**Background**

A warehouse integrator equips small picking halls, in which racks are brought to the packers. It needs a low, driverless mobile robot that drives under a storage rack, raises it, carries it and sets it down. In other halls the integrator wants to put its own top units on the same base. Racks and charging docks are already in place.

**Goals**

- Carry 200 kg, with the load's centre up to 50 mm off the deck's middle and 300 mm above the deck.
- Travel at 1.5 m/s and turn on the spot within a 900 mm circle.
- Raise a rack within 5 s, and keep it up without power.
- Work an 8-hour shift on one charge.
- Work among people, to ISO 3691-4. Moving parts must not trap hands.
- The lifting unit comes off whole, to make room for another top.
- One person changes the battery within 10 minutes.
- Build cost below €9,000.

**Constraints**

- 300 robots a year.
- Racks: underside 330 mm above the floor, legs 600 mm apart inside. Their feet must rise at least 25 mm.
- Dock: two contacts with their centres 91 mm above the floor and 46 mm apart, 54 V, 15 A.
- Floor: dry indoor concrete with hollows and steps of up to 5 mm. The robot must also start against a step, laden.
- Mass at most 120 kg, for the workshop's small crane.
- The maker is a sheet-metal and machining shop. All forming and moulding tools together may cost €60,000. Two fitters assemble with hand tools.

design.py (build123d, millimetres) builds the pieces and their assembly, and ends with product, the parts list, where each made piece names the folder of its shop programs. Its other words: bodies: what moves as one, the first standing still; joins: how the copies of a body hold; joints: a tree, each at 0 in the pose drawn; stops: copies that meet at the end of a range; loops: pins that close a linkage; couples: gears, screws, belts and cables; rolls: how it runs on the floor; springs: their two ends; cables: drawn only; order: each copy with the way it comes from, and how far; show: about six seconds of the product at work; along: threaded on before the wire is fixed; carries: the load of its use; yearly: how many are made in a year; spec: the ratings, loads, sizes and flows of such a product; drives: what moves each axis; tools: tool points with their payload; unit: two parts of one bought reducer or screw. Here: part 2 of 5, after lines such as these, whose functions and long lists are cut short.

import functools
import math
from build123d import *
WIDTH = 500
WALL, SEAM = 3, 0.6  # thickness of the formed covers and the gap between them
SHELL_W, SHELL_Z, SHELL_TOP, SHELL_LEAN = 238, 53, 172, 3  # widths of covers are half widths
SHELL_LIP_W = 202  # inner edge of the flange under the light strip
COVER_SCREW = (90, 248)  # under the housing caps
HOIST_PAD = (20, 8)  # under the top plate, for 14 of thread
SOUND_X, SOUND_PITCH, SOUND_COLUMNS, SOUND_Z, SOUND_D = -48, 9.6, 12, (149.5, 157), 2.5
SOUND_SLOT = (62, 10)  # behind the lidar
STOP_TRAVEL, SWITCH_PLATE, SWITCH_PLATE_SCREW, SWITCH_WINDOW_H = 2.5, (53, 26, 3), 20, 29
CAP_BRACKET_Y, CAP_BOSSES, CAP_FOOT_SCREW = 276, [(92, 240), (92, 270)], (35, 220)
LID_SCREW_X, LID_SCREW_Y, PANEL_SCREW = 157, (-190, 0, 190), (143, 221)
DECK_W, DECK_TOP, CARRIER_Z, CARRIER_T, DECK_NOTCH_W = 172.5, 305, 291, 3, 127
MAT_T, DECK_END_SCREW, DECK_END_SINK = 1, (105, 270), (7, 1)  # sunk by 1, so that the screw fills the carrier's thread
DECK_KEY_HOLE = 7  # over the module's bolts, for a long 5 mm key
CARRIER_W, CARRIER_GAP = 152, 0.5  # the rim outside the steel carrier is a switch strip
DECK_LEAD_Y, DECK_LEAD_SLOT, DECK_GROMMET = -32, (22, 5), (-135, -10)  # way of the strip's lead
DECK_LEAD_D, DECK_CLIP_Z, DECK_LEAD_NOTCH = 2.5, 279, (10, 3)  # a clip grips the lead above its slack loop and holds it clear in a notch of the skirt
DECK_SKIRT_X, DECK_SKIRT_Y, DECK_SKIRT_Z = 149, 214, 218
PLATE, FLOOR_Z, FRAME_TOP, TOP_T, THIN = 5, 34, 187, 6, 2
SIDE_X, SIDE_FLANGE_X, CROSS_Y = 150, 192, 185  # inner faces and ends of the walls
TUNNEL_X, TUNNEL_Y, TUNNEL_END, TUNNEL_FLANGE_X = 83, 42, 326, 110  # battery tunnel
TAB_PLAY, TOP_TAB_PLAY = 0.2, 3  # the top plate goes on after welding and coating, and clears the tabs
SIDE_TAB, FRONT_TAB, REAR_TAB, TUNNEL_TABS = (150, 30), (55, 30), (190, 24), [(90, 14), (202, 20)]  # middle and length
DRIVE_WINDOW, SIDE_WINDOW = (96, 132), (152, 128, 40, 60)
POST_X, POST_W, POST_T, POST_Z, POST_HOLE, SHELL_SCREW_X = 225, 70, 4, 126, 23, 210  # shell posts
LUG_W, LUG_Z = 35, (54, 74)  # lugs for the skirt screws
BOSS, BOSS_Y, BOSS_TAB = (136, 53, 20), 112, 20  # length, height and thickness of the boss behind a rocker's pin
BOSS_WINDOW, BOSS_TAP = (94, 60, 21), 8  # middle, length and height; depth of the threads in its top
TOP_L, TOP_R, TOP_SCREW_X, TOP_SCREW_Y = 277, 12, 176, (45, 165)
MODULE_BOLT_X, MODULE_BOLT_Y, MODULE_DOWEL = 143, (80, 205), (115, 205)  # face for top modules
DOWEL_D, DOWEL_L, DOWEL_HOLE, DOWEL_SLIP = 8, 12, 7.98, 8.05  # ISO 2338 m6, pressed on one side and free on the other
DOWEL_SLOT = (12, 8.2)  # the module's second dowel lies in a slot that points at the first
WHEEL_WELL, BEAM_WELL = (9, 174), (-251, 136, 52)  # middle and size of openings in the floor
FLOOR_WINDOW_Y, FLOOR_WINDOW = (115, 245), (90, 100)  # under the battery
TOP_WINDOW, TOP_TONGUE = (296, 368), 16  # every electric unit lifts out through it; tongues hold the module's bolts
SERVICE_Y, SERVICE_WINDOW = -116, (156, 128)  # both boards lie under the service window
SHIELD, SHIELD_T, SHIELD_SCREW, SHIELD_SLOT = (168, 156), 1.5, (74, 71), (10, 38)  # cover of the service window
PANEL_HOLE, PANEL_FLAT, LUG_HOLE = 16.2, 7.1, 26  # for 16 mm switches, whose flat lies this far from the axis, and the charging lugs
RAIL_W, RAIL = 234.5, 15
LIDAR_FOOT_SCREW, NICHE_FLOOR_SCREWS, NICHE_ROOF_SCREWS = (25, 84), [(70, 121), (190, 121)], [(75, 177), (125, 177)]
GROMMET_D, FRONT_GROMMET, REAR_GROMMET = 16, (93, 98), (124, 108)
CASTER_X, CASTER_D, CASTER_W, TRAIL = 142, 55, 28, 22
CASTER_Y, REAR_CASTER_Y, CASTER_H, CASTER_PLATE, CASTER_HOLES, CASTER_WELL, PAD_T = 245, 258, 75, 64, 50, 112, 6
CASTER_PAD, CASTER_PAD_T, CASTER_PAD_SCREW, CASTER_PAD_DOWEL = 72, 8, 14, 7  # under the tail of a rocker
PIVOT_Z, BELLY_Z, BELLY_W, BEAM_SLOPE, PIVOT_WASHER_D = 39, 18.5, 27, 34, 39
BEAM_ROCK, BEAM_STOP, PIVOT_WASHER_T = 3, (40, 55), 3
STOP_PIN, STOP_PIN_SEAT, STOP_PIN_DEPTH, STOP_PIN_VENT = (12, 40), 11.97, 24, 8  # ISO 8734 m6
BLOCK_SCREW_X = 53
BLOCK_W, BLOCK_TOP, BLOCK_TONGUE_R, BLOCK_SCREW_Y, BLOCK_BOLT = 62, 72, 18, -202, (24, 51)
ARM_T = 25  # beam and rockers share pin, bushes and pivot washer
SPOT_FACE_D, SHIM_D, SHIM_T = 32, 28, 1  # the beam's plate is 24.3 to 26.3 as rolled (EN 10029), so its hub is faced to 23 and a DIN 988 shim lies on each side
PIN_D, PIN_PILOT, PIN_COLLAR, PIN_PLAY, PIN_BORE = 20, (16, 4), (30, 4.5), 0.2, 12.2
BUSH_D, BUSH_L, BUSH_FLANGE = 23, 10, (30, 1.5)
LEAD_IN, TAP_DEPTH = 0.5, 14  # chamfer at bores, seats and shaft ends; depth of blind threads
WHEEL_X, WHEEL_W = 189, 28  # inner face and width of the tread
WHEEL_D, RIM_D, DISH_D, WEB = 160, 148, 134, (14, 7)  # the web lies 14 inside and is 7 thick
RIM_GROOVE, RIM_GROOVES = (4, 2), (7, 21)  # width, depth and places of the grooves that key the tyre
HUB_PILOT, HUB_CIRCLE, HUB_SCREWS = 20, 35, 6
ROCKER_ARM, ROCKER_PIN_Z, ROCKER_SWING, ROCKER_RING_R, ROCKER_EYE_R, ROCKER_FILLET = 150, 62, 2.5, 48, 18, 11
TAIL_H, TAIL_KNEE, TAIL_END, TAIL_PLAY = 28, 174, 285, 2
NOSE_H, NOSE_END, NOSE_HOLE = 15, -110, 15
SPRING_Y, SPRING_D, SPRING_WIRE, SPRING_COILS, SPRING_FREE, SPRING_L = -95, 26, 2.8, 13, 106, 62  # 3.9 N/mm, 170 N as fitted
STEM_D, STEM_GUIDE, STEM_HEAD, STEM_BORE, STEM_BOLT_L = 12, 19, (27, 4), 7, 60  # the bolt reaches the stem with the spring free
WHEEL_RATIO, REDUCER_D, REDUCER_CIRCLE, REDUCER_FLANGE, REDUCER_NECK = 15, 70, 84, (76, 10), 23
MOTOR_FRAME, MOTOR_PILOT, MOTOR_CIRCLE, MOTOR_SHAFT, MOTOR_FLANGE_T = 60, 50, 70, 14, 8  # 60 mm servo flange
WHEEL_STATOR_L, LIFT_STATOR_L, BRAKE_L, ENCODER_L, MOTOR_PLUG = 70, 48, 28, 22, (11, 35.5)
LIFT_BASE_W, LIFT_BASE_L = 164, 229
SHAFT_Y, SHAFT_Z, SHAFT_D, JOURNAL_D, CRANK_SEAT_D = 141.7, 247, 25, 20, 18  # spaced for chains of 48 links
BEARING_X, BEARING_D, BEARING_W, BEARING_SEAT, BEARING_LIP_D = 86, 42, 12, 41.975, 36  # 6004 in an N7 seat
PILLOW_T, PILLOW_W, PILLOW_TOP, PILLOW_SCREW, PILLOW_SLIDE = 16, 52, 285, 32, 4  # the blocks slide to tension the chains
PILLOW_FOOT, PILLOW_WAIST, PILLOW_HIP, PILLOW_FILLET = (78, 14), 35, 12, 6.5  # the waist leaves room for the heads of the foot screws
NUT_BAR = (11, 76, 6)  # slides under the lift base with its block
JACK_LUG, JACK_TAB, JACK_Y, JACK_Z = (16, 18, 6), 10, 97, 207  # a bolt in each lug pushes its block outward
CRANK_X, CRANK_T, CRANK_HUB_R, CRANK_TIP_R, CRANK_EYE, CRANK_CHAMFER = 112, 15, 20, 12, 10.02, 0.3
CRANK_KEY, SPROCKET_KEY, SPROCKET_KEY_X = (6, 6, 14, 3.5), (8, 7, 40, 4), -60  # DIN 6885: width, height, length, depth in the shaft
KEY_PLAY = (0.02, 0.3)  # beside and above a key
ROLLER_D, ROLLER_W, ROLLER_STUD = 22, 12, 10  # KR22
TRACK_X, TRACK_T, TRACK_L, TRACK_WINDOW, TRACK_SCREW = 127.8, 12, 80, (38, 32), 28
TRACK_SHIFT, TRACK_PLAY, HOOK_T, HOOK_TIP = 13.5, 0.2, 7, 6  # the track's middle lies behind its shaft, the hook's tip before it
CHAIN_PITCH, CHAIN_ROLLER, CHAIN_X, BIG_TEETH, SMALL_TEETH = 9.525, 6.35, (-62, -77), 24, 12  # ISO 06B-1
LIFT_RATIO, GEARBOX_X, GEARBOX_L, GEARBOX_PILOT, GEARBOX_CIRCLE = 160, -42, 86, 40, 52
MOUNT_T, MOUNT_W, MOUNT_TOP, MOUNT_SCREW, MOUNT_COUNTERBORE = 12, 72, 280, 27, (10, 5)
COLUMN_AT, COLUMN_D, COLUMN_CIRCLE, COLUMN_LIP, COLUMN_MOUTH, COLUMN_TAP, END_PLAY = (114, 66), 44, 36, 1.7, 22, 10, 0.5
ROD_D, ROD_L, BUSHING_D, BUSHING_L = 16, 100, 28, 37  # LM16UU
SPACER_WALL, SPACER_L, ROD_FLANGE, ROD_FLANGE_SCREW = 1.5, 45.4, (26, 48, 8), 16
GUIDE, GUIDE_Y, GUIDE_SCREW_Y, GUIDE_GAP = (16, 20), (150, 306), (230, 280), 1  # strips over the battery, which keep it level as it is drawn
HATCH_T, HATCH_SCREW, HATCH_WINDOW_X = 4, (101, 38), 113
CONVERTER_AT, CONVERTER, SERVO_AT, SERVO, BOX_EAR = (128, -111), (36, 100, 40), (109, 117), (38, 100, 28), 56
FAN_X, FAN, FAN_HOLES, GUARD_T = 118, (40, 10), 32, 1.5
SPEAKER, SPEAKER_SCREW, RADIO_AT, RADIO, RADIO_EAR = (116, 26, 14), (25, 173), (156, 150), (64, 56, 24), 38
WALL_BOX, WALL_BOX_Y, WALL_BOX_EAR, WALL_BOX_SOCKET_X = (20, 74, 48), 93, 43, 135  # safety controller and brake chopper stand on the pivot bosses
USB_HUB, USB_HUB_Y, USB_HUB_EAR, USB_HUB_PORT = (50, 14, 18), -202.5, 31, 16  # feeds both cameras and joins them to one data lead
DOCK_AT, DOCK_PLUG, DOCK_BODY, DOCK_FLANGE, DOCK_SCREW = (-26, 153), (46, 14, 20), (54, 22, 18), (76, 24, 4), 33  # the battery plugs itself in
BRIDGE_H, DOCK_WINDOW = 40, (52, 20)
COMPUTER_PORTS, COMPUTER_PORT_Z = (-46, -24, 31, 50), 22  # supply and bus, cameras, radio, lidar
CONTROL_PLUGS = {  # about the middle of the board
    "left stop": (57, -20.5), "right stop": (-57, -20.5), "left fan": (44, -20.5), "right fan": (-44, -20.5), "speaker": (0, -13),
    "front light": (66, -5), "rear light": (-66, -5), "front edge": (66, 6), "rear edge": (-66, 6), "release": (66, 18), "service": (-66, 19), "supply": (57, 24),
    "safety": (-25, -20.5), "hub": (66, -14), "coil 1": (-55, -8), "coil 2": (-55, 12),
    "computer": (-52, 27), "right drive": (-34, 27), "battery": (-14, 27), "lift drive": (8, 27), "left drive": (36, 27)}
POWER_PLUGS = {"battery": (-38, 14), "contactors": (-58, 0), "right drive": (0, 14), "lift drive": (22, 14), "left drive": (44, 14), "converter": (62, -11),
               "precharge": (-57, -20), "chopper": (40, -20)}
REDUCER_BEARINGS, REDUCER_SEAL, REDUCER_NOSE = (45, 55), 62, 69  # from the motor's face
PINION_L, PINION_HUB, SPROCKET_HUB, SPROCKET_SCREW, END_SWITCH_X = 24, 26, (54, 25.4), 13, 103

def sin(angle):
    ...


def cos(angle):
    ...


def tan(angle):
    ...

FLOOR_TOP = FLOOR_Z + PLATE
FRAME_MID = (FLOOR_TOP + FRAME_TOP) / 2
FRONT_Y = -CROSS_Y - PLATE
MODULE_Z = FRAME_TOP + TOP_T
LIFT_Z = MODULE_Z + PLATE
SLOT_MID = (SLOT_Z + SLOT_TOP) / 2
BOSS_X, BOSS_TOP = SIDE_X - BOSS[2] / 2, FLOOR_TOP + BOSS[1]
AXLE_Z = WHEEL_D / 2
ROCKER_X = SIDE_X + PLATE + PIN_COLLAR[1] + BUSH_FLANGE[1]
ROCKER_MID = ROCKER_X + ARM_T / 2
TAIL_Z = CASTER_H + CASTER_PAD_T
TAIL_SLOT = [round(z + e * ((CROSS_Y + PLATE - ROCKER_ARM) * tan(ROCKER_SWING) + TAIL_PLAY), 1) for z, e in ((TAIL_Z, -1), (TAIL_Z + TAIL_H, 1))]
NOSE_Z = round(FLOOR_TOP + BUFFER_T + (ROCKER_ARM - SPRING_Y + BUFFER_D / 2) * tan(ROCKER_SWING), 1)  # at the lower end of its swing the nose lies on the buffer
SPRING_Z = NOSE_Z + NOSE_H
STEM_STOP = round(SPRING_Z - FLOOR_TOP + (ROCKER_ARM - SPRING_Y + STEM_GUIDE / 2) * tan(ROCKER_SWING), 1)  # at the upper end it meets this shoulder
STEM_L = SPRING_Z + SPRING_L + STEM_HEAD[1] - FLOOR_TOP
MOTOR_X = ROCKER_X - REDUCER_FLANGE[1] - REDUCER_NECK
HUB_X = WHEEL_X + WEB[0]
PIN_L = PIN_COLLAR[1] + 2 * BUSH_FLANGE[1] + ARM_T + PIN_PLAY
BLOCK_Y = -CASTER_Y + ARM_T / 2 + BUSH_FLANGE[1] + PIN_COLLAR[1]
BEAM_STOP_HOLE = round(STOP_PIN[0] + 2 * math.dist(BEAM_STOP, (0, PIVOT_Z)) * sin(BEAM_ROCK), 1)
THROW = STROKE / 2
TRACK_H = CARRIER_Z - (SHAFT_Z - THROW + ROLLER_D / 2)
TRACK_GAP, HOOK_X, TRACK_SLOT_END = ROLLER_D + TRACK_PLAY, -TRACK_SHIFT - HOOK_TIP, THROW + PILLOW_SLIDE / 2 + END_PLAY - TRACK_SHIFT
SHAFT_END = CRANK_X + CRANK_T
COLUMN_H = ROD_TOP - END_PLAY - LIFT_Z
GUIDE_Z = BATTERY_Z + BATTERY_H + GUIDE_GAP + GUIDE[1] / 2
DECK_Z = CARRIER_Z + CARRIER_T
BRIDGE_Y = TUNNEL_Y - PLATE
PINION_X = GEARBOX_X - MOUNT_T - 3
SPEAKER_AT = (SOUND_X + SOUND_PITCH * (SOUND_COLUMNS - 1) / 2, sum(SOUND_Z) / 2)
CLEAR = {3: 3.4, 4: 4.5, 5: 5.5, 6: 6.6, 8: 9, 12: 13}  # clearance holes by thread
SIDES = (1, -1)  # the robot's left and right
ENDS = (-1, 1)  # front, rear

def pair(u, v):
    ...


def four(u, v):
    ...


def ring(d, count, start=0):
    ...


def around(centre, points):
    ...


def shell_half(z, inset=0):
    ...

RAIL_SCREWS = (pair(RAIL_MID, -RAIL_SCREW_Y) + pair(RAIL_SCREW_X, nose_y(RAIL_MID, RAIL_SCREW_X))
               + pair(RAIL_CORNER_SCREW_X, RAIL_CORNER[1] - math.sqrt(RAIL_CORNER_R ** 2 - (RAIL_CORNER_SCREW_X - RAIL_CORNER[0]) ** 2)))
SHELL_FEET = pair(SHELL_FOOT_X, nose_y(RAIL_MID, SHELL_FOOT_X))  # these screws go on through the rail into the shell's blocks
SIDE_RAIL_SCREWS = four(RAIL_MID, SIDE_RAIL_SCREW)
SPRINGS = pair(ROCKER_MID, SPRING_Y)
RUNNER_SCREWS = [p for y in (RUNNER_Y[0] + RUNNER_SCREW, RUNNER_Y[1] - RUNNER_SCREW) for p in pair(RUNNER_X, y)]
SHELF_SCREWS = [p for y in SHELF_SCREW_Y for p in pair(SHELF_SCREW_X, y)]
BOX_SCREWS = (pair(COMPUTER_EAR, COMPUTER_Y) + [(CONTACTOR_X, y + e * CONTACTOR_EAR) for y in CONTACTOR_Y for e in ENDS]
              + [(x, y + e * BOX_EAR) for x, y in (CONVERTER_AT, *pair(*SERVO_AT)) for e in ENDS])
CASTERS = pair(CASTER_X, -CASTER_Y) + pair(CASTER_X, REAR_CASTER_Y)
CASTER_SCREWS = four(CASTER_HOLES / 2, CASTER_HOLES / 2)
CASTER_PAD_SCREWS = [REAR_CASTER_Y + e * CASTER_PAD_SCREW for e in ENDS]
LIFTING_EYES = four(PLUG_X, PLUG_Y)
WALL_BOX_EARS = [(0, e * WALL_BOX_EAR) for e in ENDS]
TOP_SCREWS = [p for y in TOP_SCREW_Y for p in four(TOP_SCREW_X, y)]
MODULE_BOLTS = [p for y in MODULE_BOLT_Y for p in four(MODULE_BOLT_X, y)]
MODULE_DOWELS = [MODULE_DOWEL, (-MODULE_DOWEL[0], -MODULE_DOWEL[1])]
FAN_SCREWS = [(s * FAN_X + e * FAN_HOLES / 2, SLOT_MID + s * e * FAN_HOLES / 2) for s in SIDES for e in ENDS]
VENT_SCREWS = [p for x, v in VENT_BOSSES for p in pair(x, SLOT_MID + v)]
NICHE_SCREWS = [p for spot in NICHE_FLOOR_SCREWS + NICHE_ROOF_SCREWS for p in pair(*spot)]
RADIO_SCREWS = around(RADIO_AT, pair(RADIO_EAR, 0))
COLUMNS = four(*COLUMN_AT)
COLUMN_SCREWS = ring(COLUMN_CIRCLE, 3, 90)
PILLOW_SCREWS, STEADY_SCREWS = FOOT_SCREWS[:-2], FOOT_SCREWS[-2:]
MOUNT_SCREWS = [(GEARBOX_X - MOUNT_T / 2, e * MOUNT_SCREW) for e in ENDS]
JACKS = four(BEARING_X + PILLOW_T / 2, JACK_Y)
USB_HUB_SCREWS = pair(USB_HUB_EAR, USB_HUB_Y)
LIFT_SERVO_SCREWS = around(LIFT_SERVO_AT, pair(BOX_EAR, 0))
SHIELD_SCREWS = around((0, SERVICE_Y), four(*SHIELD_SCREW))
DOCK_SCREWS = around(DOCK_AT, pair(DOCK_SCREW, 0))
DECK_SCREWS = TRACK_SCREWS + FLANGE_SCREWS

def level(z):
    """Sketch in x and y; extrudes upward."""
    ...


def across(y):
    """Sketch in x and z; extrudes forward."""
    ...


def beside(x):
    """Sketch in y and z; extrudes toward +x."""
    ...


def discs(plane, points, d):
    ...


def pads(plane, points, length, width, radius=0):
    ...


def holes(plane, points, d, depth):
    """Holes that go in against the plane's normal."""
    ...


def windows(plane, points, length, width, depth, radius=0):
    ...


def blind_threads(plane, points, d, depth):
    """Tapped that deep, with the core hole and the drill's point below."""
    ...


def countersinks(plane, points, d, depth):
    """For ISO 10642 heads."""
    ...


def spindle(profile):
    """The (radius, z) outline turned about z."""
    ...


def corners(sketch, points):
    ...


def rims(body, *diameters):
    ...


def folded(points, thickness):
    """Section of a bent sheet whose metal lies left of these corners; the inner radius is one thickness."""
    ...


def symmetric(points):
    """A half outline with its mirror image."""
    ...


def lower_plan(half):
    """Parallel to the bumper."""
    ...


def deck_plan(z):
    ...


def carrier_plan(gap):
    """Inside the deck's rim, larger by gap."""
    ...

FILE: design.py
def make_deck_carrier():
    with BuildPart() as carrier:
        extrude(carrier_plan(0), amount=CARRIER_T)
        holes(level(DECK_Z), DECK_SCREWS, CLEAR[6], CARRIER_T)
        holes(level(DECK_Z), MODULE_BOLTS, DECK_KEY_HOLE, CARRIER_T)
        holes(level(DECK_Z), four(*DECK_END_SCREW), 3, CARRIER_T)
        windows(level(DECK_Z), [(-CARRIER_W, DECK_LEAD_Y)], 2 * DECK_LEAD_SLOT[0], DECK_LEAD_SLOT[1], CARRIER_T, 2)
    return carrier.part


def make_switch_strip():
    """Lies under the whole rim of the deck, so that a hand in the gap meets it first."""
    with BuildPart() as strip:
        extrude(deck_plan(CARRIER_Z), amount=CARRIER_T)
        extrude(carrier_plan(CARRIER_GAP), amount=CARRIER_T, mode=Mode.SUBTRACT)
    return strip.part


def make_deck_skirt():
    """Half of the frame that stiffens the deck and keeps hands from cranks and chains."""
    with BuildPart() as skirt:
        with BuildSketch(level(DECK_SKIRT_Z)):
            add(folded([(0, -DECK_SKIRT_Y), (DECK_SKIRT_X, -DECK_SKIRT_Y), (DECK_SKIRT_X, DECK_SKIRT_Y), (0, DECK_SKIRT_Y)], THIN))
        extrude(amount=CARRIER_Z - DECK_SKIRT_Z)
        windows(beside(DECK_SKIRT_X), [(-DECK_LEAD_Y, CARRIER_Z)], DECK_LEAD_NOTCH[0], 2 * DECK_LEAD_NOTCH[1], THIN, 2)
    return skirt.part


def make_deck():
    top = DECK_TOP - MAT_T
    with BuildPart() as deck:
        extrude(deck_plan(DECK_Z), amount=top - DECK_Z)
        countersinks(level(top), DECK_SCREWS, 6, top - DECK_Z)
        holes(level(top), four(*DECK_END_SCREW), *DECK_END_SINK)
        countersinks(level(top - DECK_END_SINK[1]), four(*DECK_END_SCREW), 3, top - DECK_END_SINK[1] - DECK_Z)
        holes(level(top), MODULE_BOLTS, DECK_KEY_HOLE, top - DECK_Z)
    return deck.part


def make_deck_mat():
    with BuildPart() as mat:
        extrude(deck_plan(DECK_TOP - MAT_T), amount=MAT_T)
        holes(level(DECK_TOP), DECK_SCREWS, 15, MAT_T)
        holes(level(DECK_TOP), four(*DECK_END_SCREW), 9, MAT_T)
        holes(level(DECK_TOP), MODULE_BOLTS, DECK_KEY_HOLE, MAT_T)
    return mat.part


# ================================================================ Frame
def tab_slots(z, depth, along_y, along_x=(), play=TAB_PLAY):
    """Slots for the tabs of walls, each as (middle of the wall, middle of the tab, length)."""
    for x, y, length in along_y:
        windows(level(z), [(x, y)], PLATE + play, length + play, depth)
    for y, x, length in along_x:
        windows(level(z), [(x, y)], length + play, PLATE + play, depth)


TUNNEL_SLOTS = [(s * (TUNNEL_X + PLATE / 2), *tab) for s in SIDES for tab in TUNNEL_TABS]


def make_floor_plate():
    top = level(FLOOR_TOP)
    with BuildPart() as floor:
        with BuildSketch(level(FLOOR_Z)):
            add(lower_plan(RAIL_W - 0.5))
        extrude(amount=PLATE)
        windows(top, pair(WIDTH / 2, WHEEL_WELL[0]), 2 * (WIDTH / 2 - ROCKER_X + 1), WHEEL_WELL[1], PLATE, 4)  # wheels and rockers
        windows(top, pair(ROCKER_X, 0), 2 * (ROCKER_X - MOTOR_X + 2), DRIVE_WINDOW[0], PLATE, 4)  # reducers
        holes(top, CASTERS, CASTER_WELL, PLATE)
        windows(top, [(0, BEAM_WELL[0])], *BEAM_WELL[1:], PLATE, 4)
        windows(top, [(0, FRONT_Y - 21)], 2 * BLOCK_TONGUE_R + 2, 42, PLATE)  # tongue of the pivot block
        windows(top, [(0, y) for y in FLOOR_WINDOW_Y], *FLOOR_WINDOW, PLATE, 15)
        tab_slots(FLOOR_TOP, PLATE, TUNNEL_SLOTS + [(x, y, SIDE_TAB[1]) for x, y in four(SIDE_X + PLATE / 2, SIDE_TAB[0])],
                  [(e * (CROSS_Y + PLATE / 2), s * tab[0], tab[1]) for e, tab in zip(ENDS, (FRONT_TAB, REAR_TAB)) for s in SIDES])
        windows(top, pair(BOSS_X, BOSS_Y), BOSS[2] + TAB_PLAY, BOSS_TAB + TAB_PLAY, PLATE)
        holes(top, [(x, e * y) for x, y in RAIL_SCREWS + SHELL_FEET for e in ENDS] + SIDE_RAIL_SCREWS + RUNNER_SCREWS, CLEAR[5], PLATE)
        holes(top, SPRINGS, CLEAR[6], PLATE)
        holes(top, SHELF_SCREWS + pair(BLOCK_SCREW_X, BLOCK_SCREW_Y), 5, PLATE)
        holes(top, BOX_SCREWS, 4, PLATE)
    return floor.part


def cross_wall_end(slot=()):
    """End of a cross wall from the floor up: stepped round the bumper rail, with seats that locate the skirt lug and the shell post."""
    rail_x, (low, high), post_x, post_z, lip_x = RAIL_W - RAIL - 1, LUG_Z, POST_X - POST_T, SHELL_TOP - WALL - POST_T, SHELL_LIP_W - 2
    low_x, high_x = (shell_half(z, (WALL + PLATE) / cos(SHELL_LEAN)) for z in LUG_Z)
    return [(rail_x, FLOOR_TOP), (rail_x, low), (low_x, low), (high_x, high), *slot, (post_x + 2 * POST_T, POST_Z - PLATE), (post_x + 2 * POST_T, POST_Z), (post_x, POST_Z),
            (post_x, post_z - POST_T), (post_x - POST_T, post_z), (lip_x, post_z), (lip_x, FRAME_TOP)]


def make_front_wall():
    face = across(FRONT_Y)
    with BuildPart() as wall:
        with BuildSketch(face):
            Polygon(*symmetric(cross_wall_end()), align=None)
            with Locations(*pair(FRONT_TAB[0], FLOOR_TOP)):
                Rectangle(FRONT_TAB[1], 2 * (PLATE - 0.5))
        extrude(amount=-PLATE)
        columns = [SOUND_X + k * SOUND_PITCH for k in range(SOUND_COLUMNS)]
        holes(face, [(x, z) for x in columns if abs(x) > SOUND_SLOT[0] / 2 for z in SOUND_Z], SOUND_D, PLATE)
        windows(face, [(0, SPEAKER_AT[1])], *SOUND_SLOT, PLATE, 4)
        holes(face, pair(FAN_X, SLOT_MID), FAN[0] - 6, PLATE)
        holes(face, pair(*FRONT_GROMMET), GROMMET_D, PLATE)
        holes(face, pair(*BLOCK_BOLT), CLEAR[8], PLATE)
        holes(face, VENT_SCREWS, CLEAR[3], PLATE)
        holes(face, pair(*LIDAR_FOOT_SCREW), 5, PLATE)
        holes(face, NICHE_SCREWS, 4, PLATE)
        holes(face, FAN_SCREWS + pair(*SPEAKER_SCREW), 3, PLATE)
    return wall.part


def make_rear_wall():
    """The tail of a rocker slides into the slot from the side, and swings clear of its edges."""
    face, (low, high), root, mouth = across(-PLATE / 2), TAIL_SLOT, ROCKER_X - 1, POST_X + POST_T
    with BuildPart() as wall:
        with BuildSketch(face):
            Polygon((TUNNEL_X + PLATE, FLOOR_TOP), *cross_wall_end([(POST_X, low), (root, low), (root, high), (POST_X, high), (mouth, high + POST_T)]), (TUNNEL_X + PLATE, FRAME_TOP), align=None)
            with Locations((REAR_TAB[0], FLOOR_TOP)):
                Rectangle(REAR_TAB[1], 2 * (PLATE - 0.5))
        extrude(amount=-PLATE)
        holes(face, [REAR_GROMMET], GROMMET_D, PLATE)
        holes(face, RADIO_SCREWS, 4, PLATE)
    return wall.part


def make_side_wall():
    face = beside(SIDE_X + PLATE)
    with BuildPart() as wall:
        with BuildSketch(across(0)):
            add(folded([(SIDE_FLANGE_X, FRAME_TOP), (SIDE_X, FRAME_TOP), (SIDE_X, FLOOR_TOP)], PLATE))
        extrude(amount=CROSS_Y, both=True)
        extrude(pads(face, pair(SIDE_TAB[0], FLOOR_TOP), SIDE_TAB[1], 2 * (PLATE - 0.5)), amount=-PLATE)
        windows(face, [(0, 0)], DRIVE_WINDOW[0], 2 * DRIVE_WINDOW[1], PLATE, 8)
        windows(face, pair(*SIDE_WINDOW[:2]), *SIDE_WINDOW[2:], PLATE, 8)
        holes(face, pair(ROCKER_ARM, ROCKER_PIN_Z), PIN_PILOT[0], PLATE)
        holes(level(FRAME_TOP), TOP_SCREWS[::2], 5, PLATE)
    return wall.part


def make_tunnel_wall():
    """The same above and below its middle, so that it serves both sides."""
    face, height, neck = beside(TUNNEL_X + PLATE), FRAME_TOP - FLOOR_TOP, HATCH_SCREW[1] + 14
    with BuildPart() as wall:
        with BuildSketch(level(0)):
            add(folded([(TUNNEL_FLANGE_X, TUNNEL_END), (TUNNEL_X, TUNNEL_END), (TUNNEL_X, TUNNEL_Y)], PLATE))
        extrude(amount=neck, both=True)
        with BuildSketch(face):
            with Locations((TUNNEL_Y, 0)):
                Rectangle(TUNNEL_END - 24 - TUNNEL_Y, height, align=(Align.MIN, Align.CENTER))
            for middle, length in TUNNEL_TABS:
                with Locations((middle, 0)):
                    Rectangle(length, height + 2 * (PLATE - 0.5))
        extrude(amount=-PLATE)
        windows(face, [(SERVO_AT[1], 0)], 90, 90, PLATE, 15)
        holes(face, [(y, e * (GUIDE_Z - FRAME_MID)) for y in GUIDE_SCREW_Y for e in ENDS], CLEAR[5], PLATE)
        holes(across(TUNNEL_END - PLATE), four(*HATCH_SCREW)[::2], 5, PLATE)
    return wall.part


def make_bridge():
    """Ties the tunnel walls together and holds the battery's socket."""
    face = across(BRIDGE_Y)
    with BuildPart() as bridge:
        extrude(pads(face, [(0, DOCK_AT[1])], 2 * (TUNNEL_X + PLATE), BRIDGE_H), amount=-PLATE)
        windows(face, [DOCK_AT], *DOCK_WINDOW, PLATE, 3)
        holes(face, DOCK_SCREWS, 4, PLATE)
    return bridge.part


def make_pivot_boss():
    """Spreads the moment of a rocker's pin over side wall and floor and takes its bolt; an electric unit is screwed to its top. It lies about x = 0."""
    face, (length, height, thickness) = beside(BOSS[2] / 2), BOSS
    with BuildPart() as boss:
        with BuildSketch(face):
            with Locations((BOSS_Y, FLOOR_TOP)):
                Rectangle(length, height, align=(Align.CENTER, Align.MIN))
                Rectangle(BOSS_TAB, 2 * (PLATE - 0.5))
        extrude(amount=-thickness)
        windows(face, [(BOSS_WINDOW[0], FLOOR_TOP + height / 2)], *BOSS_WINDOW[1:], thickness, 8)
        holes(face, [(ROCKER_ARM, ROCKER_PIN_Z)], 12, thickness)
        blind_threads(level(BOSS_TOP), around((0, WALL_BOX_Y), WALL_BOX_EARS), 4, BOSS_TAP)
    return boss.part


def make_shell_post():
    """Holds the flange of the shell and a switch plate."""
    top = SHELL_TOP - WALL
    with BuildPart() as post:
        with BuildSketch(across(0)):
            add(folded([(POST_X, POST_Z), (POST_X, top), (SHELL_LIP_W - 2, top)], POST_T))
        extrude(amount=POST_W / 2, both=True)
        holes(level(top), [(SHELL_SCREW_X, 0)], 4, POST_T)
        holes(beside(POST_X), [(0, SLOT_MID)], POST_HOLE, POST_T)
        holes(beside(POST_X), pair(SWITCH_PLATE_SCREW, SLOT_MID), 4, POST_T)
    return post.part


def make_skirt_lug():
    """The skirt lies on z = 0."""
    with BuildPart() as lug:
        extrude(pads(level(0), [(0, 0)], LUG_W, LUG_Z[1] - LUG_Z[0], 2), amount=-PLATE)
        holes(level(0), [(0, 0)], 5, PLATE)
    return lug.part


def panel_hole(plane, d, flat):
    """Section of a 16 mm panel part, or its hole, with the flat that keeps it from turning."""
    with BuildSketch(plane, mode=Mode.PRIVATE) as section:
        Circle(d / 2)
        with Locations((0, flat)):
            Rectangle(d, d, align=(Align.CENTER, Align.MIN), mode=Mode.SUBTRACT)
    return section.sketch


def make_switch_plate():
    """Takes its switch on the bench, and is screwed to a post from outside. Its face is z = 0."""
    with BuildPart() as plate:
        extrude(pads(level(0), [(0, 0)], *SWITCH_PLATE[:2], 3), amount=-SWITCH_PLATE[2])
        extrude(panel_hole(level(0), PANEL_HOLE, PANEL_FLAT), amount=-SWITCH_PLATE[2], mode=Mode.SUBTRACT)
        holes(level(0), pair(SWITCH_PLATE_SCREW, 0), CLEAR[4], SWITCH_PLATE[2])
    return plate.part


def make_top_plate():
    """An open frame, which the lift's base closes."""
    top, tongues = level(MODULE_Z), four(MODULE_BOLT_X, MODULE_BOLT_Y[0])
    with BuildPart() as plate:
        with BuildSketch(level(FRAME_TOP)):
            RectangleRounded(2 * SIDE_FLANGE_X, 2 * TOP_L, TOP_R)
            RectangleRounded(*TOP_WINDOW, 8, mode=Mode.SUBTRACT)
            for x, y in tongues:
                SlotCenterPoint((math.copysign(TOP_WINDOW[0] / 2, x), y), (x, y), TOP_TONGUE)
        extrude(amount=TOP_T)
        holes(top, LIFTING_EYES, 8, TOP_T)
        tab_slots(MODULE_Z, TOP_T, TUNNEL_SLOTS[1::2], play=TOP_TAB_PLAY)
        countersinks(top, TOP_SCREWS, 5, TOP_T)
        holes(top, MODULE_BOLTS, 6, TOP_T)
        holes(top, MODULE_DOWELS, DOWEL_HOLE, TOP_T)
        chamfer([e for e in rims(plate, DOWEL_HOLE) if e.center().Z > MODULE_Z - 0.1], LEAD_IN)
        holes(top, four(*COVER_SCREW), 4, TOP_T)
    return plate.part


def make_hoist_pad():
    """Is welded under the top plate and tapped in line with it. The robot hangs from a spreader frame, or from four slings of 2 m."""
    return tube(HOIST_PAD[0], 8, HOIST_PAD[1])

# ================================================================ Caster beam
def make_beam():
    """Lies about y = 0."""
    seat, knee_x, end = CASTER_H + PAD_T, CASTER_X - CASTER_PLATE / 2 - 12, CASTER_X + CASTER_PLATE / 2 - 6
    knee = (knee_x, BELLY_Z + (knee_x - BELLY_W) * tan(BEAM_SLOPE))
    back = [(end, seat + 8), (knee_x + 10, seat + 23), (BELLY_W, PIVOT_Z + 27)]
    with BuildPart() as beam:
        with BuildSketch(across(-ARM_T / 2)) as outline:
            Polygon(*symmetric([(BELLY_W + 2, BELLY_Z), knee, (knee_x + 8, seat), (end, seat), *back]), align=None)
            fillet(corners(outline, pair(BELLY_W + 2, BELLY_Z) + pair(*back[1]) + pair(*back[2])), 25)
        extrude(amount=-ARM_T)
        holes(across(-ARM_T / 2), [(0, PIVOT_Z)], BUSH_D, ARM_T)
        for e in ENDS:
            holes(across(e * ARM_T / 2), [(0, PIVOT_Z)], SPOT_FACE_D, -e * SHIM_T)
        chamfer(rims(beam, BUSH_D), LEAD_IN)
        holes(across(-ARM_T / 2), pair(*BEAM_STOP), BEAM_STOP_HOLE, ARM_T)
    return beam.part


def make_beam_pad():
    with BuildPart() as pad:
        extrude(pads(level(0), [(0, 0)], CASTER_PLATE + 6, CASTER_PLATE + 6, 8), amount=PAD_T)
        holes(level(PAD_T), CASTER_SCREWS, 6, PAD_T)
    return pad.part


def make_pivot_block():
    face, length = across(BLOCK_Y), FRONT_Y - BLOCK_Y
    with BuildPart() as block:
        with BuildSketch(face) as outline:
            with Locations((0, FLOOR_TOP)):
                Rectangle(2 * BLOCK_W, BLOCK_TOP - FLOOR_TOP, align=(Align.CENTER, Align.MIN))
            with Locations((0, PIVOT_Z)):
                Circle(BLOCK_TONGUE_R - 2)
            fillet(corners(outline, pair(BLOCK_TONGUE_R - 2, FLOOR_TOP)), 6)
        extrude(amount=-length)
        holes(face, [(0, PIVOT_Z)], 12, length)
        holes(face, [(0, PIVOT_Z)], PIN_PILOT[0], PIN_PILOT[1] + 0.5)
        holes(face, pair(*BEAM_STOP), STOP_PIN_SEAT, STOP_PIN_DEPTH)
        holes(face, pair(*BEAM_STOP), STOP_PIN_VENT, length)
        chamfer([e for e in rims(block, PIN_PILOT[0], STOP_PIN_SEAT) if e.center().Y < BLOCK_Y + 0.1], LEAD_IN)
        holes(face, pair(*BLOCK_BOLT), 8, length)
        holes(level(BLOCK_TOP), pair(BLOCK_SCREW_X, BLOCK_SCREW_Y), CLEAR[5], BLOCK_TOP)
    return block.part


def pin_profile():
    """Outside of the pivot pin from pilot to tip; its collar stands on z = 0. The pilot has 0.04 of play, the journal 0.05."""
    pilot, collar, journal, c = PIN_PILOT[0] / 2 - 0.02, PIN_COLLAR[0] / 2, PIN_D / 2 - 0.025, LEAD_IN
    return [(pilot - c, -PIN_PILOT[1]), (pilot, c - PIN_PILOT[1]), (pilot, 0), (collar, 0), (collar, PIN_COLLAR[1]), (journal, PIN_COLLAR[1]), (journal, PIN_L - c), (journal - c, PIN_L)]


def make_pivot_pin():
    with BuildPart() as pin:
        with BuildSketch(Plane.XZ):
            Polygon((0, -PIN_PILOT[1]), *pin_profile(), (0, PIN_L), align=None)
        revolve(axis=Axis.Z)
        Hole(PIN_BORE / 2)
    return pin.part


def make_pivot_washer():
    with BuildPart() as washer:
        extrude(discs(level(0), [(0, 0)], PIVOT_WASHER_D), amount=PIVOT_WASHER_T)
        Hole(CLEAR[12] / 2)
    return washer.part


def make_bush():
    """Wrapped flanged bush; the flange stands on z = 0."""
    return spindle([(PIN_D / 2, -BUSH_L), (BUSH_D / 2, -BUSH_L), (BUSH_D / 2, 0), (BUSH_FLANGE[0] / 2, 0), (BUSH_FLANGE[0] / 2, BUSH_FLANGE[1]), (PIN_D / 2, BUSH_FLANGE[1])])


def make_caster_plate():
    with BuildPart() as plate:
        extrude(pads(level(CASTER_H), [(0, 0)], CASTER_PLATE, CASTER_PLATE, 6), amount=-PAD_T)
        extrude(discs(level(CASTER_H - PAD_T), [(0, 0)], 44), amount=-7)
        add(spindle([(0, 62), (8.05, 62), (8.05, 68), (12.05, 68), (12.05, 72.1), (0, 72.1)]), mode=Mode.SUBTRACT)
        holes(level(CASTER_H), CASTER_SCREWS, CLEAR[6], PAD_T)
    return plate.part


def make_caster_fork():
    """Trails toward +y."""
    axle, cheek = (TRAIL, CASTER_D / 2), CASTER_W / 2 + 0.5
    with BuildPart() as fork:
        with BuildSketch(beside(0)):
            Polygon((TRAIL + 9.5, axle[1]), (TRAIL + 9.5, 40), (16, 61), (-9, 61), (TRAIL - 9.5 * cos(31), axle[1] - 9.5 * sin(31)), align=None)
            with Locations(axle):
                Circle(9.5)
        extrude(amount=cheek + 3, both=True)
        windows(level(57.5), [(0, 0)], 2 * cheek, 4 * TRAIL, 57.5)
        add(spindle([(0, 57.5), (22, 57.5), (22, 61.98), (8, 61.98), (8, 68.02), (12, 68.02), (12, 72), (0, 72)]))
        extrude(discs(beside(-cheek - 5.5), [axle], 10), amount=2 * cheek + 15)
        extrude(discs(beside(cheek + 3), [axle], 16), amount=1.2)
        with BuildSketch(beside(cheek + 4.2)):
            with Locations(axle):
                RegularPolygon(6.5, 6, major_radius=False)
        extrude(amount=4.5)
    return fork.part


def make_caster_wheel():
    """The twin wheel, about z."""
    with BuildPart() as wheel:
        Cylinder(CASTER_D / 2, CASTER_W)
        extrude(discs(level(0), [(0, 0)], CASTER_D), amount=0.6, both=True, mode=Mode.SUBTRACT)
        fillet(wheel.edges(), 1.5)
        Cylinder(9, CASTER_W + 0.9)
        Hole(5.03)
    return wheel.part


# ================================================================ Drive units
def make_rocker():
    """About the wheel's axis, which is z; pin and tail lie toward +x, the nose for the spring toward -x."""
    eye, low, high = (ROCKER_ARM, ROCKER_PIN_Z - AXLE_Z), TAIL_Z - AXLE_Z, TAIL_Z + TAIL_H - AXLE_Z
    knee, shoulder, belly, chin, seat = (TAIL_KNEE, low), (TAIL_KNEE, high), eye[1] - ROCKER_EYE_R, NOSE_Z - AXLE_Z, SPRING_Z - AXLE_Z

    def touch(centre, radius, point, side):
        """Where a line from point touches the circle."""
        angle = math.degrees(math.atan2(point[1] - centre[1], point[0] - centre[0]) + side * math.acos(radius / math.dist(centre, point)))
        return centre[0] + radius * cos(angle), centre[1] + radius * sin(angle)

    roots = [(side * math.sqrt(ROCKER_RING_R ** 2 - v ** 2), v) for side, v in ((1, belly), (-1, chin), (-1, seat))]
    with BuildPart() as rocker:
        with BuildSketch() as outline:
            Polygon((0, belly), (eye[0], belly), touch(eye, ROCKER_EYE_R, knee, -1), knee, (TAIL_END, low), (TAIL_END, high), shoulder, touch((0, 0), ROCKER_RING_R, shoulder, 1),
                    (0, seat), (NOSE_END, seat), (NOSE_END, chin), (0, chin), align=None)
            Circle(ROCKER_RING_R)
            with Locations(eye):
                Circle(ROCKER_EYE_R)
            fillet(corners(outline, [knee, shoulder, *roots]), ROCKER_FILLET)
            fillet(corners(outline, [(TAIL_END, high)]), 5)
        extrude(amount=ARM_T)
        holes(level(ARM_T), [(0, 0)], REDUCER_D, ARM_T)
        holes(level(ARM_T), [eye], BUSH_D, ARM_T)
        chamfer(rims(rocker, REDUCER_D, BUSH_D), LEAD_IN)
        holes(level(ARM_T), ring(REDUCER_CIRCLE, 4, 45), CLEAR[5], ARM_T)
        holes(across(low), [(y, ARM_T / 2) for y in CASTER_PAD_SCREWS], CLEAR[8], TAIL_H)
        holes(across(low), [(REAR_CASTER_Y, ARM_T / 2)], DOWEL_SLIP, TAIL_H)
        holes(across(chin), [(SPRING_Y, ARM_T / 2)], NOSE_HOLE, NOSE_H)
    return rocker.part


def make_rocker_spring():
    return tube(SPRING_D, SPRING_D - 2 * SPRING_WIRE, SPRING_L)


def stem_profile():
    """Outside of the spring stem from its foot up to the head, as (radius, z)."""
    stem, guide = STEM_D / 2, STEM_GUIDE / 2
    return [(stem - LEAD_IN, 0), (stem, LEAD_IN), (stem, STEM_STOP), (guide, STEM_STOP), (guide, STEM_L - STEM_HEAD[1])]


def make_spring_stem():
    """Its bolt draws it down to the floor plate, and so loads the spring under its head."""
    with BuildPart() as stem:
        with BuildSketch(Plane.XZ):
            Polygon((0, 0), *stem_profile(), (0, STEM_L - STEM_HEAD[1]), align=None)
        revolve(axis=Axis.Z)
        hex_prism(STEM_L, STEM_HEAD[0], -STEM_HEAD[1])
        holes(level(STEM_L), [(0, 0)], STEM_BORE, STEM_L - TAP_DEPTH)
        holes(level(TAP_DEPTH), [(0, 0)], 6, TAP_DEPTH)
    return stem.part


def make_caster_pad():
    """About the swivel axis, at mid thickness; it reaches out under the rocker's tail."""
    top, tail, outer = level(CASTER_PAD_T / 2), ROCKER_MID - CASTER_X, ROCKER_X + ARM_T - CASTER_X
    with BuildPart() as pad:
        extrude(pads(top, [((outer - CASTER_PAD / 2) / 2, 0)], outer + CASTER_PAD / 2, CASTER_PAD, 10), amount=-CASTER_PAD_T)
        holes(top, CASTER_SCREWS, 6, CASTER_PAD_T)
        holes(top, [(tail, y - REAR_CASTER_Y) for y in CASTER_PAD_SCREWS], 8, CASTER_PAD_T)
        holes(top, [(tail, 0)], DOWEL_HOLE, CASTER_PAD_T)
    return pad.part


def rim_profile():
    """Outside of the wheel hub from its inner face outward, as (radius, z)."""
    rim, (width, depth) = RIM_D / 2, RIM_GROOVE
    grooves = [p for z in RIM_GROOVES for p in ((rim, z - width / 2), (rim - depth, z - width / 2), (rim - depth, z + width / 2), (rim, z + width / 2))]
    return [(rim, 0), *grooves, (rim, WHEEL_W)]


def make_wheel_hub():
    """The rim is grooved against side scrub and knurled against the drive's torque."""
    dish, pilot, c, outer = DISH_D / 2, HUB_PILOT / 2, LEAD_IN, sum(WEB)
    with BuildPart() as hub:
        with BuildSketch(Plane.XZ) as section:
            Polygon((pilot + c, WEB[0]), (dish, WEB[0]), (dish, 0), *rim_profile(), (dish, WHEEL_W), (dish, outer), (pilot, outer), (pilot, WEB[0] + c), align=None)
            fillet(corners(section, [(dish, WEB[0]), (dish, outer)]), 0.4)
        revolve(axis=Axis.Z)
        holes(level(outer), ring(HUB_CIRCLE, HUB_SCREWS), CLEAR[6], WEB[1])
    return hub.part


def make_tyre():
    with BuildPart() as tyre:
        extrude(discs(level(0), [(0, 0)], WHEEL_D), amount=WHEEL_W)
        fillet(tyre.edges().filter_by(GeomType.CIRCLE), 1.5)
        add(spindle([(0, 0), *rim_profile(), (0, WHEEL_W)]), mode=Mode.SUBTRACT)
    return tyre.part


def tube(outer, inner, length):
    with BuildPart() as piece:
        extrude(discs(level(0), [(0, 0)], outer), amount=length)
        Hole(inner / 2)
    return piece.part


def motor_section(z):
    """The servo's body, notched at the corners for its flange screws."""
    with BuildSketch(level(z), mode=Mode.PRIVATE) as section:
        Rectangle(MOTOR_FRAME, MOTOR_FRAME)
        with Locations(*four(MOTOR_FRAME / 2, MOTOR_FRAME / 2)):
            RectangleRounded(22, 22, 5, mode=Mode.SUBTRACT)
    return section.sketch


def make_stator(length):
    """The flange lies on z = 0 and the shaft points up."""
    with BuildPart() as stator:
        extrude(motor_section(0), amount=-length)
        extrude(pads(level(0), [(0, 0)], MOTOR_FRAME, MOTOR_FRAME, 4), amount=-MOTOR_FLANGE_T)
        extrude(discs(level(0), [(0, 0)], MOTOR_PILOT - 0.04), amount=3)
        holes(level(3), [(0, 0)], MOTOR_SHAFT + 0.06, length + 3)
        holes(level(-12), [(0, 0)], 30, length - 20)
        holes(level(0), ring(MOTOR_CIRCLE, 4, 45), CLEAR[5], MOTOR_FLANGE_T)
    return stator.part


def motor_tail(length, side):
    """Brake or encoder behind the stator, with its angled plug."""
    with BuildPart() as tail:
        extrude(motor_section(0), amount=-length)
        chamfer(tail.edges().group_by(Axis.Z)[0], 0.8)
        extrude(pads(level(-2), [(side * MOTOR_PLUG[0], MOTOR_PLUG[1] - 0.5)], 14, 12, 2), amount=6 - length)
        holes(level(0), [(0, 0)], MOTOR_SHAFT + 0.06, length if side < 0 else 12)
    return tail.part


def keyed(plane, d, key, length, play):
    """Section of a bore with its keyway toward +y."""
    with BuildSketch(plane, mode=Mode.PRIVATE) as section:
        Circle(d / 2)
        Rectangle(key + play, length, align=(Align.CENTER, Align.MIN))
    return section.sketch


def make_rotor(length):
    with BuildPart() as rotor:
        shaft, tail = MOTOR_SHAFT / 2, -length - BRAKE_L - 10
        add(spindle([(0, tail), (shaft, tail), (shaft, 8.05 - length), (14.5, 8.05 - length), (14.5, -12.05), (shaft, -12.05), (shaft, 29.5), (shaft - 0.5, 30), (0, 30)]))
        extrude(pads(level(7), [(0, 6)], 5, 6), amount=21)
    return rotor.part


def motor_adapter():
    """Input end of a reducer: it takes the 60 mm servo flange on z = 0."""
    with BuildPart(mode=Mode.PRIVATE) as adapter:
        extrude(pads(level(0), [(0, 0)], MOTOR_FRAME, MOTOR_FRAME, 4), amount=12)
        add(spindle([(0, 0), (MOTOR_PILOT / 2 + LEAD_IN, 0), (MOTOR_PILOT / 2, LEAD_IN), (MOTOR_PILOT / 2, 3.5), (0, 3.5)]), mode=Mode.SUBTRACT)
        holes(level(0), ring(MOTOR_CIRCLE, 4, 45), 5, -10)
    return adapter.part


def make_sun():
    """Input hub and sun of a planetary reducer."""
    with BuildPart() as sun:
        add(spindle([(0, 5), (12, 5), (12, 33), (5, 33), (5, 42), (0, 42)]))
        extrude(keyed(level(5), MOTOR_SHAFT, 5, 9.1, KEY_PLAY[0]), amount=26, mode=Mode.SUBTRACT)
    return sun.part


def make_wheel_reducer():
    with BuildPart() as case:
        add(motor_adapter())
        add(spindle([(0, 12), (REDUCER_D / 2 - 0.02, 12), (REDUCER_D / 2 - 0.02, REDUCER_NOSE - 1), (REDUCER_D / 2 - 1, REDUCER_NOSE), (0, REDUCER_NOSE)]))
        extrude(pads(level(REDUCER_NECK), [(0, 0)], REDUCER_FLANGE[0], REDUCER_FLANGE[0], 8), amount=REDUCER_FLANGE[1])
        add(spindle([(0, 0), (11, 0), (11, 4.95), (12.03, 4.95), (12.03, 33.05), (29, 33.05), (29, REDUCER_NOSE), (0, REDUCER_NOSE)]), mode=Mode.SUBTRACT)
        holes(level(REDUCER_NECK), ring(REDUCER_CIRCLE, 4, 45), 5, -REDUCER_FLANGE[1])
    return case.part


def make_wheel_seal():
    """Shaft seal 45 x 58 x 7, with its lip drawn as it is before it sits on the flange."""
    return spindle([(23.5, 0), (29, 0), (29, 7), (23.5, 7), (23.5, 5), (21.7, 4), (21.7, 3), (23.5, 2)])


def make_wheel_flange():
    """Planet carrier and output flange of the wheel reducer."""
    face, pilot, first = HUB_X - MOTOR_X, HUB_PILOT / 2 - 0.02, REDUCER_BEARINGS[0] - 0.05
    with BuildPart() as flange:
        add(spindle([(5.5, 33.5), (27, 33.5), (27, first), (22.5, first), (22.5, REDUCER_NOSE + 0.05), (27, REDUCER_NOSE + 0.05), (27, face), (pilot, face),
                     (pilot, face + 4), (pilot - 1, face + 5), (0, face + 5), (0, 42.5), (5.5, 42.5)]))
        holes(level(face), ring(HUB_CIRCLE, HUB_SCREWS), 6, 12)
    return flange.part


# ================================================================ Lift
def make_lift_base():
    top = level(LIFT_Z)
    with BuildPart() as base:
        extrude(pads(level(MODULE_Z), [(0, 0)], 2 * LIFT_BASE_W, 2 * LIFT_BASE_L, 5), amount=PLATE)
        windows(top, [(0, SERVICE_Y)], *SERVICE_WINDOW, PLATE, 10)
        holes(top, COLUMNS, BUSHING_D - 2, PLATE)
        holes(top, [p for column in COLUMNS for p in around(column, COLUMN_SCREWS)], CLEAR[4], PLATE)
        with BuildSketch(top):
            with Locations(*PILLOW_SCREWS):
                SlotCenterToCenter(PILLOW_SLIDE, CLEAR[6], rotation=90)
        extrude(amount=-PLATE, mode=Mode.SUBTRACT)
        windows(top, JACKS, JACK_TAB + TAB_PLAY, JACK_LUG[2] + TAB_PLAY, PLATE)
        holes(top, MODULE_BOLTS + MOUNT_SCREWS + STEADY_SCREWS, CLEAR[6], PLATE)
        holes(top, [DECK_GROMMET], GROMMET_D, PLATE)
        holes(top, MODULE_DOWELS[:1], DOWEL_SLIP, PLATE)
        chamfer([e for e in rims(base, DOWEL_SLIP) if e.center().Z < MODULE_Z + 0.1], 2 * LEAD_IN)
        with BuildSketch(top):
            with Locations(MODULE_DOWELS[1]):
                SlotOverall(*DOWEL_SLOT, rotation=math.degrees(math.atan2(MODULE_DOWEL[1], MODULE_DOWEL[0])))
        extrude(amount=-PLATE, mode=Mode.SUBTRACT)
        holes(top, four(*CAP_FOOT_SCREW) + four(*PANEL_SCREW) + SHIELD_SCREWS + LIFT_SERVO_SCREWS + USB_HUB_SCREWS, 4, PLATE)
    return base.part


def make_jack_lug():
    """Stands with its tab in the lift base, about x = 0 and y = 0."""
    face, (width, height, thickness) = across(-JACK_LUG[2] / 2), JACK_LUG
    with BuildPart() as lug:
        with BuildSketch(face):
            with Locations((0, LIFT_Z)):
                Rectangle(width, height, align=(Align.CENTER, Align.MIN))
                Rectangle(JACK_TAB, 2 * (PLATE - 1))
        extrude(amount=-thickness)
        holes(face, [(0, JACK_Z)], 6, thickness)
    return lug.part


def make_nut_bar():
    with BuildPart() as bar:
        extrude(pads(level(0), [(0, 0)], *NUT_BAR[:2], 3), amount=NUT_BAR[2])
        holes(level(NUT_BAR[2]), [(0, e * PILLOW_SCREW) for e in ENDS], 6, NUT_BAR[2])
    return bar.part


def make_shield():
    """Keeps the chain's grease off the boards, and bends out from under the shaft. The plugs of the base's leads pass its slots edgewise, but no finger: the hub's in front, the lift drive's behind."""
    top, (width, depth) = level(LIFT_Z + SHIELD_T), SHIELD_SLOT
    slots = [(COMPUTER_PORTS[1], -1), (USB_HUB_PORT, -1)] + [(plugs["lift drive"][0], 1) for plugs in (CONTROL_PLUGS, POWER_PLUGS)]
    with BuildPart() as shield:
        extrude(pads(top, [(0, SERVICE_Y)], *SHIELD, 6), amount=-SHIELD_T)
        windows(top, [(x, SERVICE_Y + e * SHIELD[1] / 2) for x, e in slots], width, 2 * depth, SHIELD_T, 3)
        holes(top, SHIELD_SCREWS, CLEAR[4], SHIELD_T)
    return shield.part


def make_bearing_block():
    """The seat opens at z = 0, toward the middle of the robot. The threads above and below take the end switches. Its feet are clamped from above."""
    sole, top, toe = LIFT_Z - SHAFT_Z, PILLOW_TOP - SHAFT_Z, PILLOW_FOOT[0] / 2
    waist, shoulder = (PILLOW_WAIST / 2, sole + PILLOW_FOOT[1]), (PILLOW_W / 2, top)
    with BuildPart() as block:
        with BuildSketch() as outline:
            Polygon(*symmetric([(toe, sole), (toe, waist[1]), waist, (PILLOW_W / 2, -PILLOW_HIP), shoulder]), align=None)
            fillet(corners(outline, pair(*waist)), PILLOW_FILLET)
            chamfer(corners(outline, pair(*shoulder)), 14)
        extrude(amount=PILLOW_T)
        holes(level(0), [(0, 0)], BEARING_SEAT, -BEARING_W)
        holes(level(0), [(0, 0)], BEARING_LIP_D, -PILLOW_T)
        chamfer([e for e in rims(block, BEARING_SEAT) if e.center().Z < 0.1], LEAD_IN)
        holes(level(0), [(0, THROW), (0, -THROW)], 8, -PILLOW_T)
        holes(across(sole), pair(PILLOW_SCREW, PILLOW_T / 2), CLEAR[6], PILLOW_FOOT[1])
    return block.part


def make_gearbox_mount():
    """The gearbox bears on z = 0."""
    with BuildPart() as mount:
        with BuildSketch() as outline:
            with Locations((0, LIFT_Z - SHAFT_Z)):
                Rectangle(MOUNT_W, MOUNT_TOP - LIFT_Z, align=(Align.CENTER, Align.MIN))
            chamfer(outline.vertices().group_by(Axis.Y)[-1], 12)
        extrude(amount=MOUNT_T)
        holes(level(MOUNT_T), [(0, 0)], GEARBOX_PILOT, MOUNT_T)
        chamfer([e for e in rims(mount, GEARBOX_PILOT) if e.center().Z < 0.1], LEAD_IN)
        holes(level(MOUNT_T), ring(GEARBOX_CIRCLE, 4, 45), CLEAR[5], MOUNT_T)
        holes(level(MOUNT_T), ring(GEARBOX_CIRCLE, 4, 45), *MOUNT_COUNTERBORE)
        blind_threads(across(LIFT_Z - SHAFT_Z), pair(MOUNT_SCREW, MOUNT_T / 2), 6, TAP_DEPTH)
    return mount.part


def shaft_profile():
    """Half of the crank shaft from its middle out, as (radius, x). The journal is k6; the crank seat has 0.02 of play."""
    body, journal, seat, c, step = SHAFT_D / 2 - 0.01, JOURNAL_D / 2 + 0.004, CRANK_SEAT_D / 2 - 0.01, LEAD_IN, BEARING_X + BEARING_W + 1
    return [(body, 0), (body, BEARING_X - c), (body - c, BEARING_X), (journal, BEARING_X), (journal, step), (journal - 0.1, step + 1), (journal - 0.1, CRANK_X),
            (seat, CRANK_X), (seat, SHAFT_END - c), (seat - c, SHAFT_END)]


KEYWAYS = [(SPROCKET_KEY_X, SHAFT_D, SPROCKET_KEY)] + [(s * (CRANK_X + CRANK_T / 2), CRANK_SEAT_D, CRANK_KEY) for s in SIDES]


def make_crank_shaft():
    """Lies along x, with its keyways up."""
    half = [(x, r) for r, x in shaft_profile()[1:]]
    with BuildPart() as shaft:
        with BuildSketch(Plane.XZ):
            Polygon(*symmetric(half + [(SHAFT_END, 0)]), align=None)
        revolve(axis=Axis.X)
        for x, d, (width, height, length, depth) in KEYWAYS:
            with BuildSketch(level(d / 2 - depth)):
                with Locations((x, 0)):
                    SlotOverall(length, width)
            extrude(amount=height, mode=Mode.SUBTRACT)
    return shaft.part


def make_key(width, height, length, depth):
    with BuildPart() as key:
        with BuildSketch():
            SlotOverall(length, width)
        extrude(amount=height)
    return key.part


def key_top(d, key):
    return d / 2 - key[3] + key[1]


def make_crank():
    """About its shaft, with the roller's eye toward -y."""
    lean = math.degrees(math.asin((CRANK_HUB_R - CRANK_TIP_R) / THROW))
    with BuildPart() as crank:
        with BuildSketch():
            Polygon(*symmetric([(CRANK_TIP_R * cos(lean), -THROW - CRANK_TIP_R * sin(lean)), (CRANK_HUB_R * cos(lean), -CRANK_HUB_R * sin(lean))]), align=None)
            Circle(CRANK_HUB_R)
            with Locations((0, -THROW)):
                Circle(CRANK_TIP_R)
        extrude(amount=CRANK_T)
        holes(level(CRANK_T), [(0, 0)], CRANK_SEAT_D, CRANK_T)
        holes(level(CRANK_T), [(0, -THROW)], CRANK_EYE, CRANK_T)
        chamfer(rims(crank, CRANK_SEAT_D, CRANK_EYE), CRANK_CHAMFER)
        extrude(keyed(level(0), CRANK_SEAT_D, CRANK_KEY[0], key_top(CRANK_SEAT_D, CRANK_KEY) + KEY_PLAY[1], KEY_PLAY[0]), amount=CRANK_T, mode=Mode.SUBTRACT)
        holes(across(0), [(0, CRANK_T / 2)], 5, CRANK_HUB_R)
    return crank.part


def make_roller_stud():
    """Its shoulder lies on z = 0."""
    stud = ROLLER_STUD / 2
    return spindle([(0, -23), (stud - 0.6, -23), (stud, -22.4), (stud, 0), (8.5, 0), (8.5, 0.55), (6, 0.55), (6, ROLLER_W + 0.65), (8.5, ROLLER_W + 0.65), (8.5, ROLLER_W + 1.2), (0, ROLLER_W + 1.2)])


def make_track():
    """The face at y = 0 rests on a roller, and the hook under the roller holds the deck down when the load is off centre. x = 0 is the track's middle.
    With the cranks turned 35 degrees back, the rollers stand clear of the hooks and the deck lifts off."""
    low = -TRACK_GAP - HOOK_T
    with BuildPart() as track:
        with BuildSketch():
            Polygon((-TRACK_L / 2, 0), (HOOK_X, 0), (HOOK_X, low), (TRACK_L / 2, low), (TRACK_L / 2, TRACK_H), (-TRACK_L / 2, TRACK_H), align=None)
            SlotCenterPoint((HOOK_X, -TRACK_GAP / 2), (TRACK_SLOT_END, -TRACK_GAP / 2), TRACK_GAP, mode=Mode.SUBTRACT)
            with Locations((0, TRACK_H / 2)):
                RectangleRounded(*TRACK_WINDOW, 8, mode=Mode.SUBTRACT)
        extrude(amount=TRACK_T)
        blind_threads(Plane((0, TRACK_H, 0), x_dir=(1, 0, 0), z_dir=(0, 1, 0)), pair(TRACK_SCREW, -TRACK_T / 2), 6, TAP_DEPTH)
    return track.part


def column_bore():
    """Inside of a guide column from its foot up; the ball bushing slides in from below, up to the lip."""
    seat, lip = BUSHING_D / 2 + 0.01, COLUMN_H - COLUMN_LIP
    return [(seat + 0.25 + LEAD_IN, 0), (seat + 0.25, LEAD_IN), (seat + 0.25, lip - BUSHING_L - 2), (seat, lip - BUSHING_L), (seat, lip), (COLUMN_MOUTH / 2, lip), (COLUMN_MOUTH / 2, COLUMN_H)]


def make_guide_column():
    with BuildPart() as column:
        with BuildSketch(Plane.XZ):
            Polygon(*column_bore(), (COLUMN_D / 2 - 1, COLUMN_H), (COLUMN_D / 2, COLUMN_H - 1), (COLUMN_D / 2, 0), align=None)
        revolve(axis=Axis.Z)
        blind_threads(Plane.XY.reverse(), [(x, -y) for x, y in COLUMN_SCREWS], 4, COLUMN_TAP)
    return column.part


def make_bushing_spacer():
    """Stands on the lift base and keeps the ball bushing up; the rod's stop washer runs inside it."""
    return tube(BUSHING_D, BUSHING_D - 2 * SPACER_WALL, SPACER_L)


def make_guide_rod():
    with BuildPart() as rod:
        extrude(discs(level(0), [(0, 0)], ROD_D), amount=ROD_L)
        chamfer(rims(rod, ROD_D), LEAD_IN)
        blind_threads(level(ROD_L), [(0, 0)], 8, TAP_DEPTH)
        blind_threads(Plane.XY.reverse(), [(0, 0)], 8, TAP_DEPTH)
    return rod.part


def make_rod_flange():
    """Is screwed to its rod for good on the bench; two screws hold the deck on it, so that neither can turn."""
    top = level(ROD_FLANGE[2])
    with BuildPart() as flange:
        extrude(pads(level(0), [(0, 0)], *ROD_FLANGE[:2], 8), amount=ROD_FLANGE[2])
        countersinks(top, [(0, 0)], 8, ROD_FLANGE[2])
        holes(top, [(0, e * ROD_FLANGE_SCREW) for e in ENDS], 6, ROD_FLANGE[2])
    return flange.part


def make_lift_gearbox():
    with BuildPart() as case:
        add(motor_adapter())
        add(spindle([(0, 12), (30, 12), (30, GEARBOX_L), (GEARBOX_PILOT / 2 - 0.02, GEARBOX_L), (GEARBOX_PILOT / 2 - 0.02, GEARBOX_L + 2.5), (GEARBOX_PILOT / 2 - 0.5, GEARBOX_L + 3), (0, GEARBOX_L + 3)]))
        add(spindle([(0, 0), (11, 0), (11, 4.95), (12.03, 4.95), (12.03, 33.05), (23, 33.05), (23, 66.05), (8.53, 66.05), (8.53, GEARBOX_L + 3), (0, GEARBOX_L + 3)]), mode=Mode.SUBTRACT)
        holes(level(GEARBOX_L), ring(GEARBOX_CIRCLE, 4, 45), 5, 11)
    return case.part


def make_lift_output():
    """Last planet carrier and keyed shaft of the lift gearbox."""
    shoulder = GEARBOX_L + GEARBOX_X - PINION_X
    with BuildPart() as output:
        add(spindle([(5.5, 33.5), (22, 33.5), (22, 66), (8.5, 66), (8.5, shoulder), (MOTOR_SHAFT / 2, shoulder), (MOTOR_SHAFT / 2, shoulder + PINION_L), (0, shoulder + PINION_L), (0, 42.5), (5.5, 42.5)]))
        extrude(pads(level(shoulder + 2), [(0, 6)], 5, 6), amount=PINION_L - 4)
    return output.part


def pitch_radius(teeth):
    return CHAIN_PITCH / 2 / sin(180 / teeth)


def toothed(z, teeth):
    radius, seat = pitch_radius(teeth), CHAIN_ROLLER / 2 + 0.1
    with BuildSketch(level(z), mode=Mode.PRIVATE) as wheel:
        Circle(radius + 1.9)
        with PolarLocations(radius, teeth):
            Circle(seat, mode=Mode.SUBTRACT)
            Polygon((-seat * sin(25), -seat * cos(25)), (4, -seat / cos(25) - 4 * tan(25)), (4, seat / cos(25) + 4 * tan(25)), (-seat * sin(25), seat * cos(25)), align=None, mode=Mode.SUBTRACT)
    return wheel.sketch
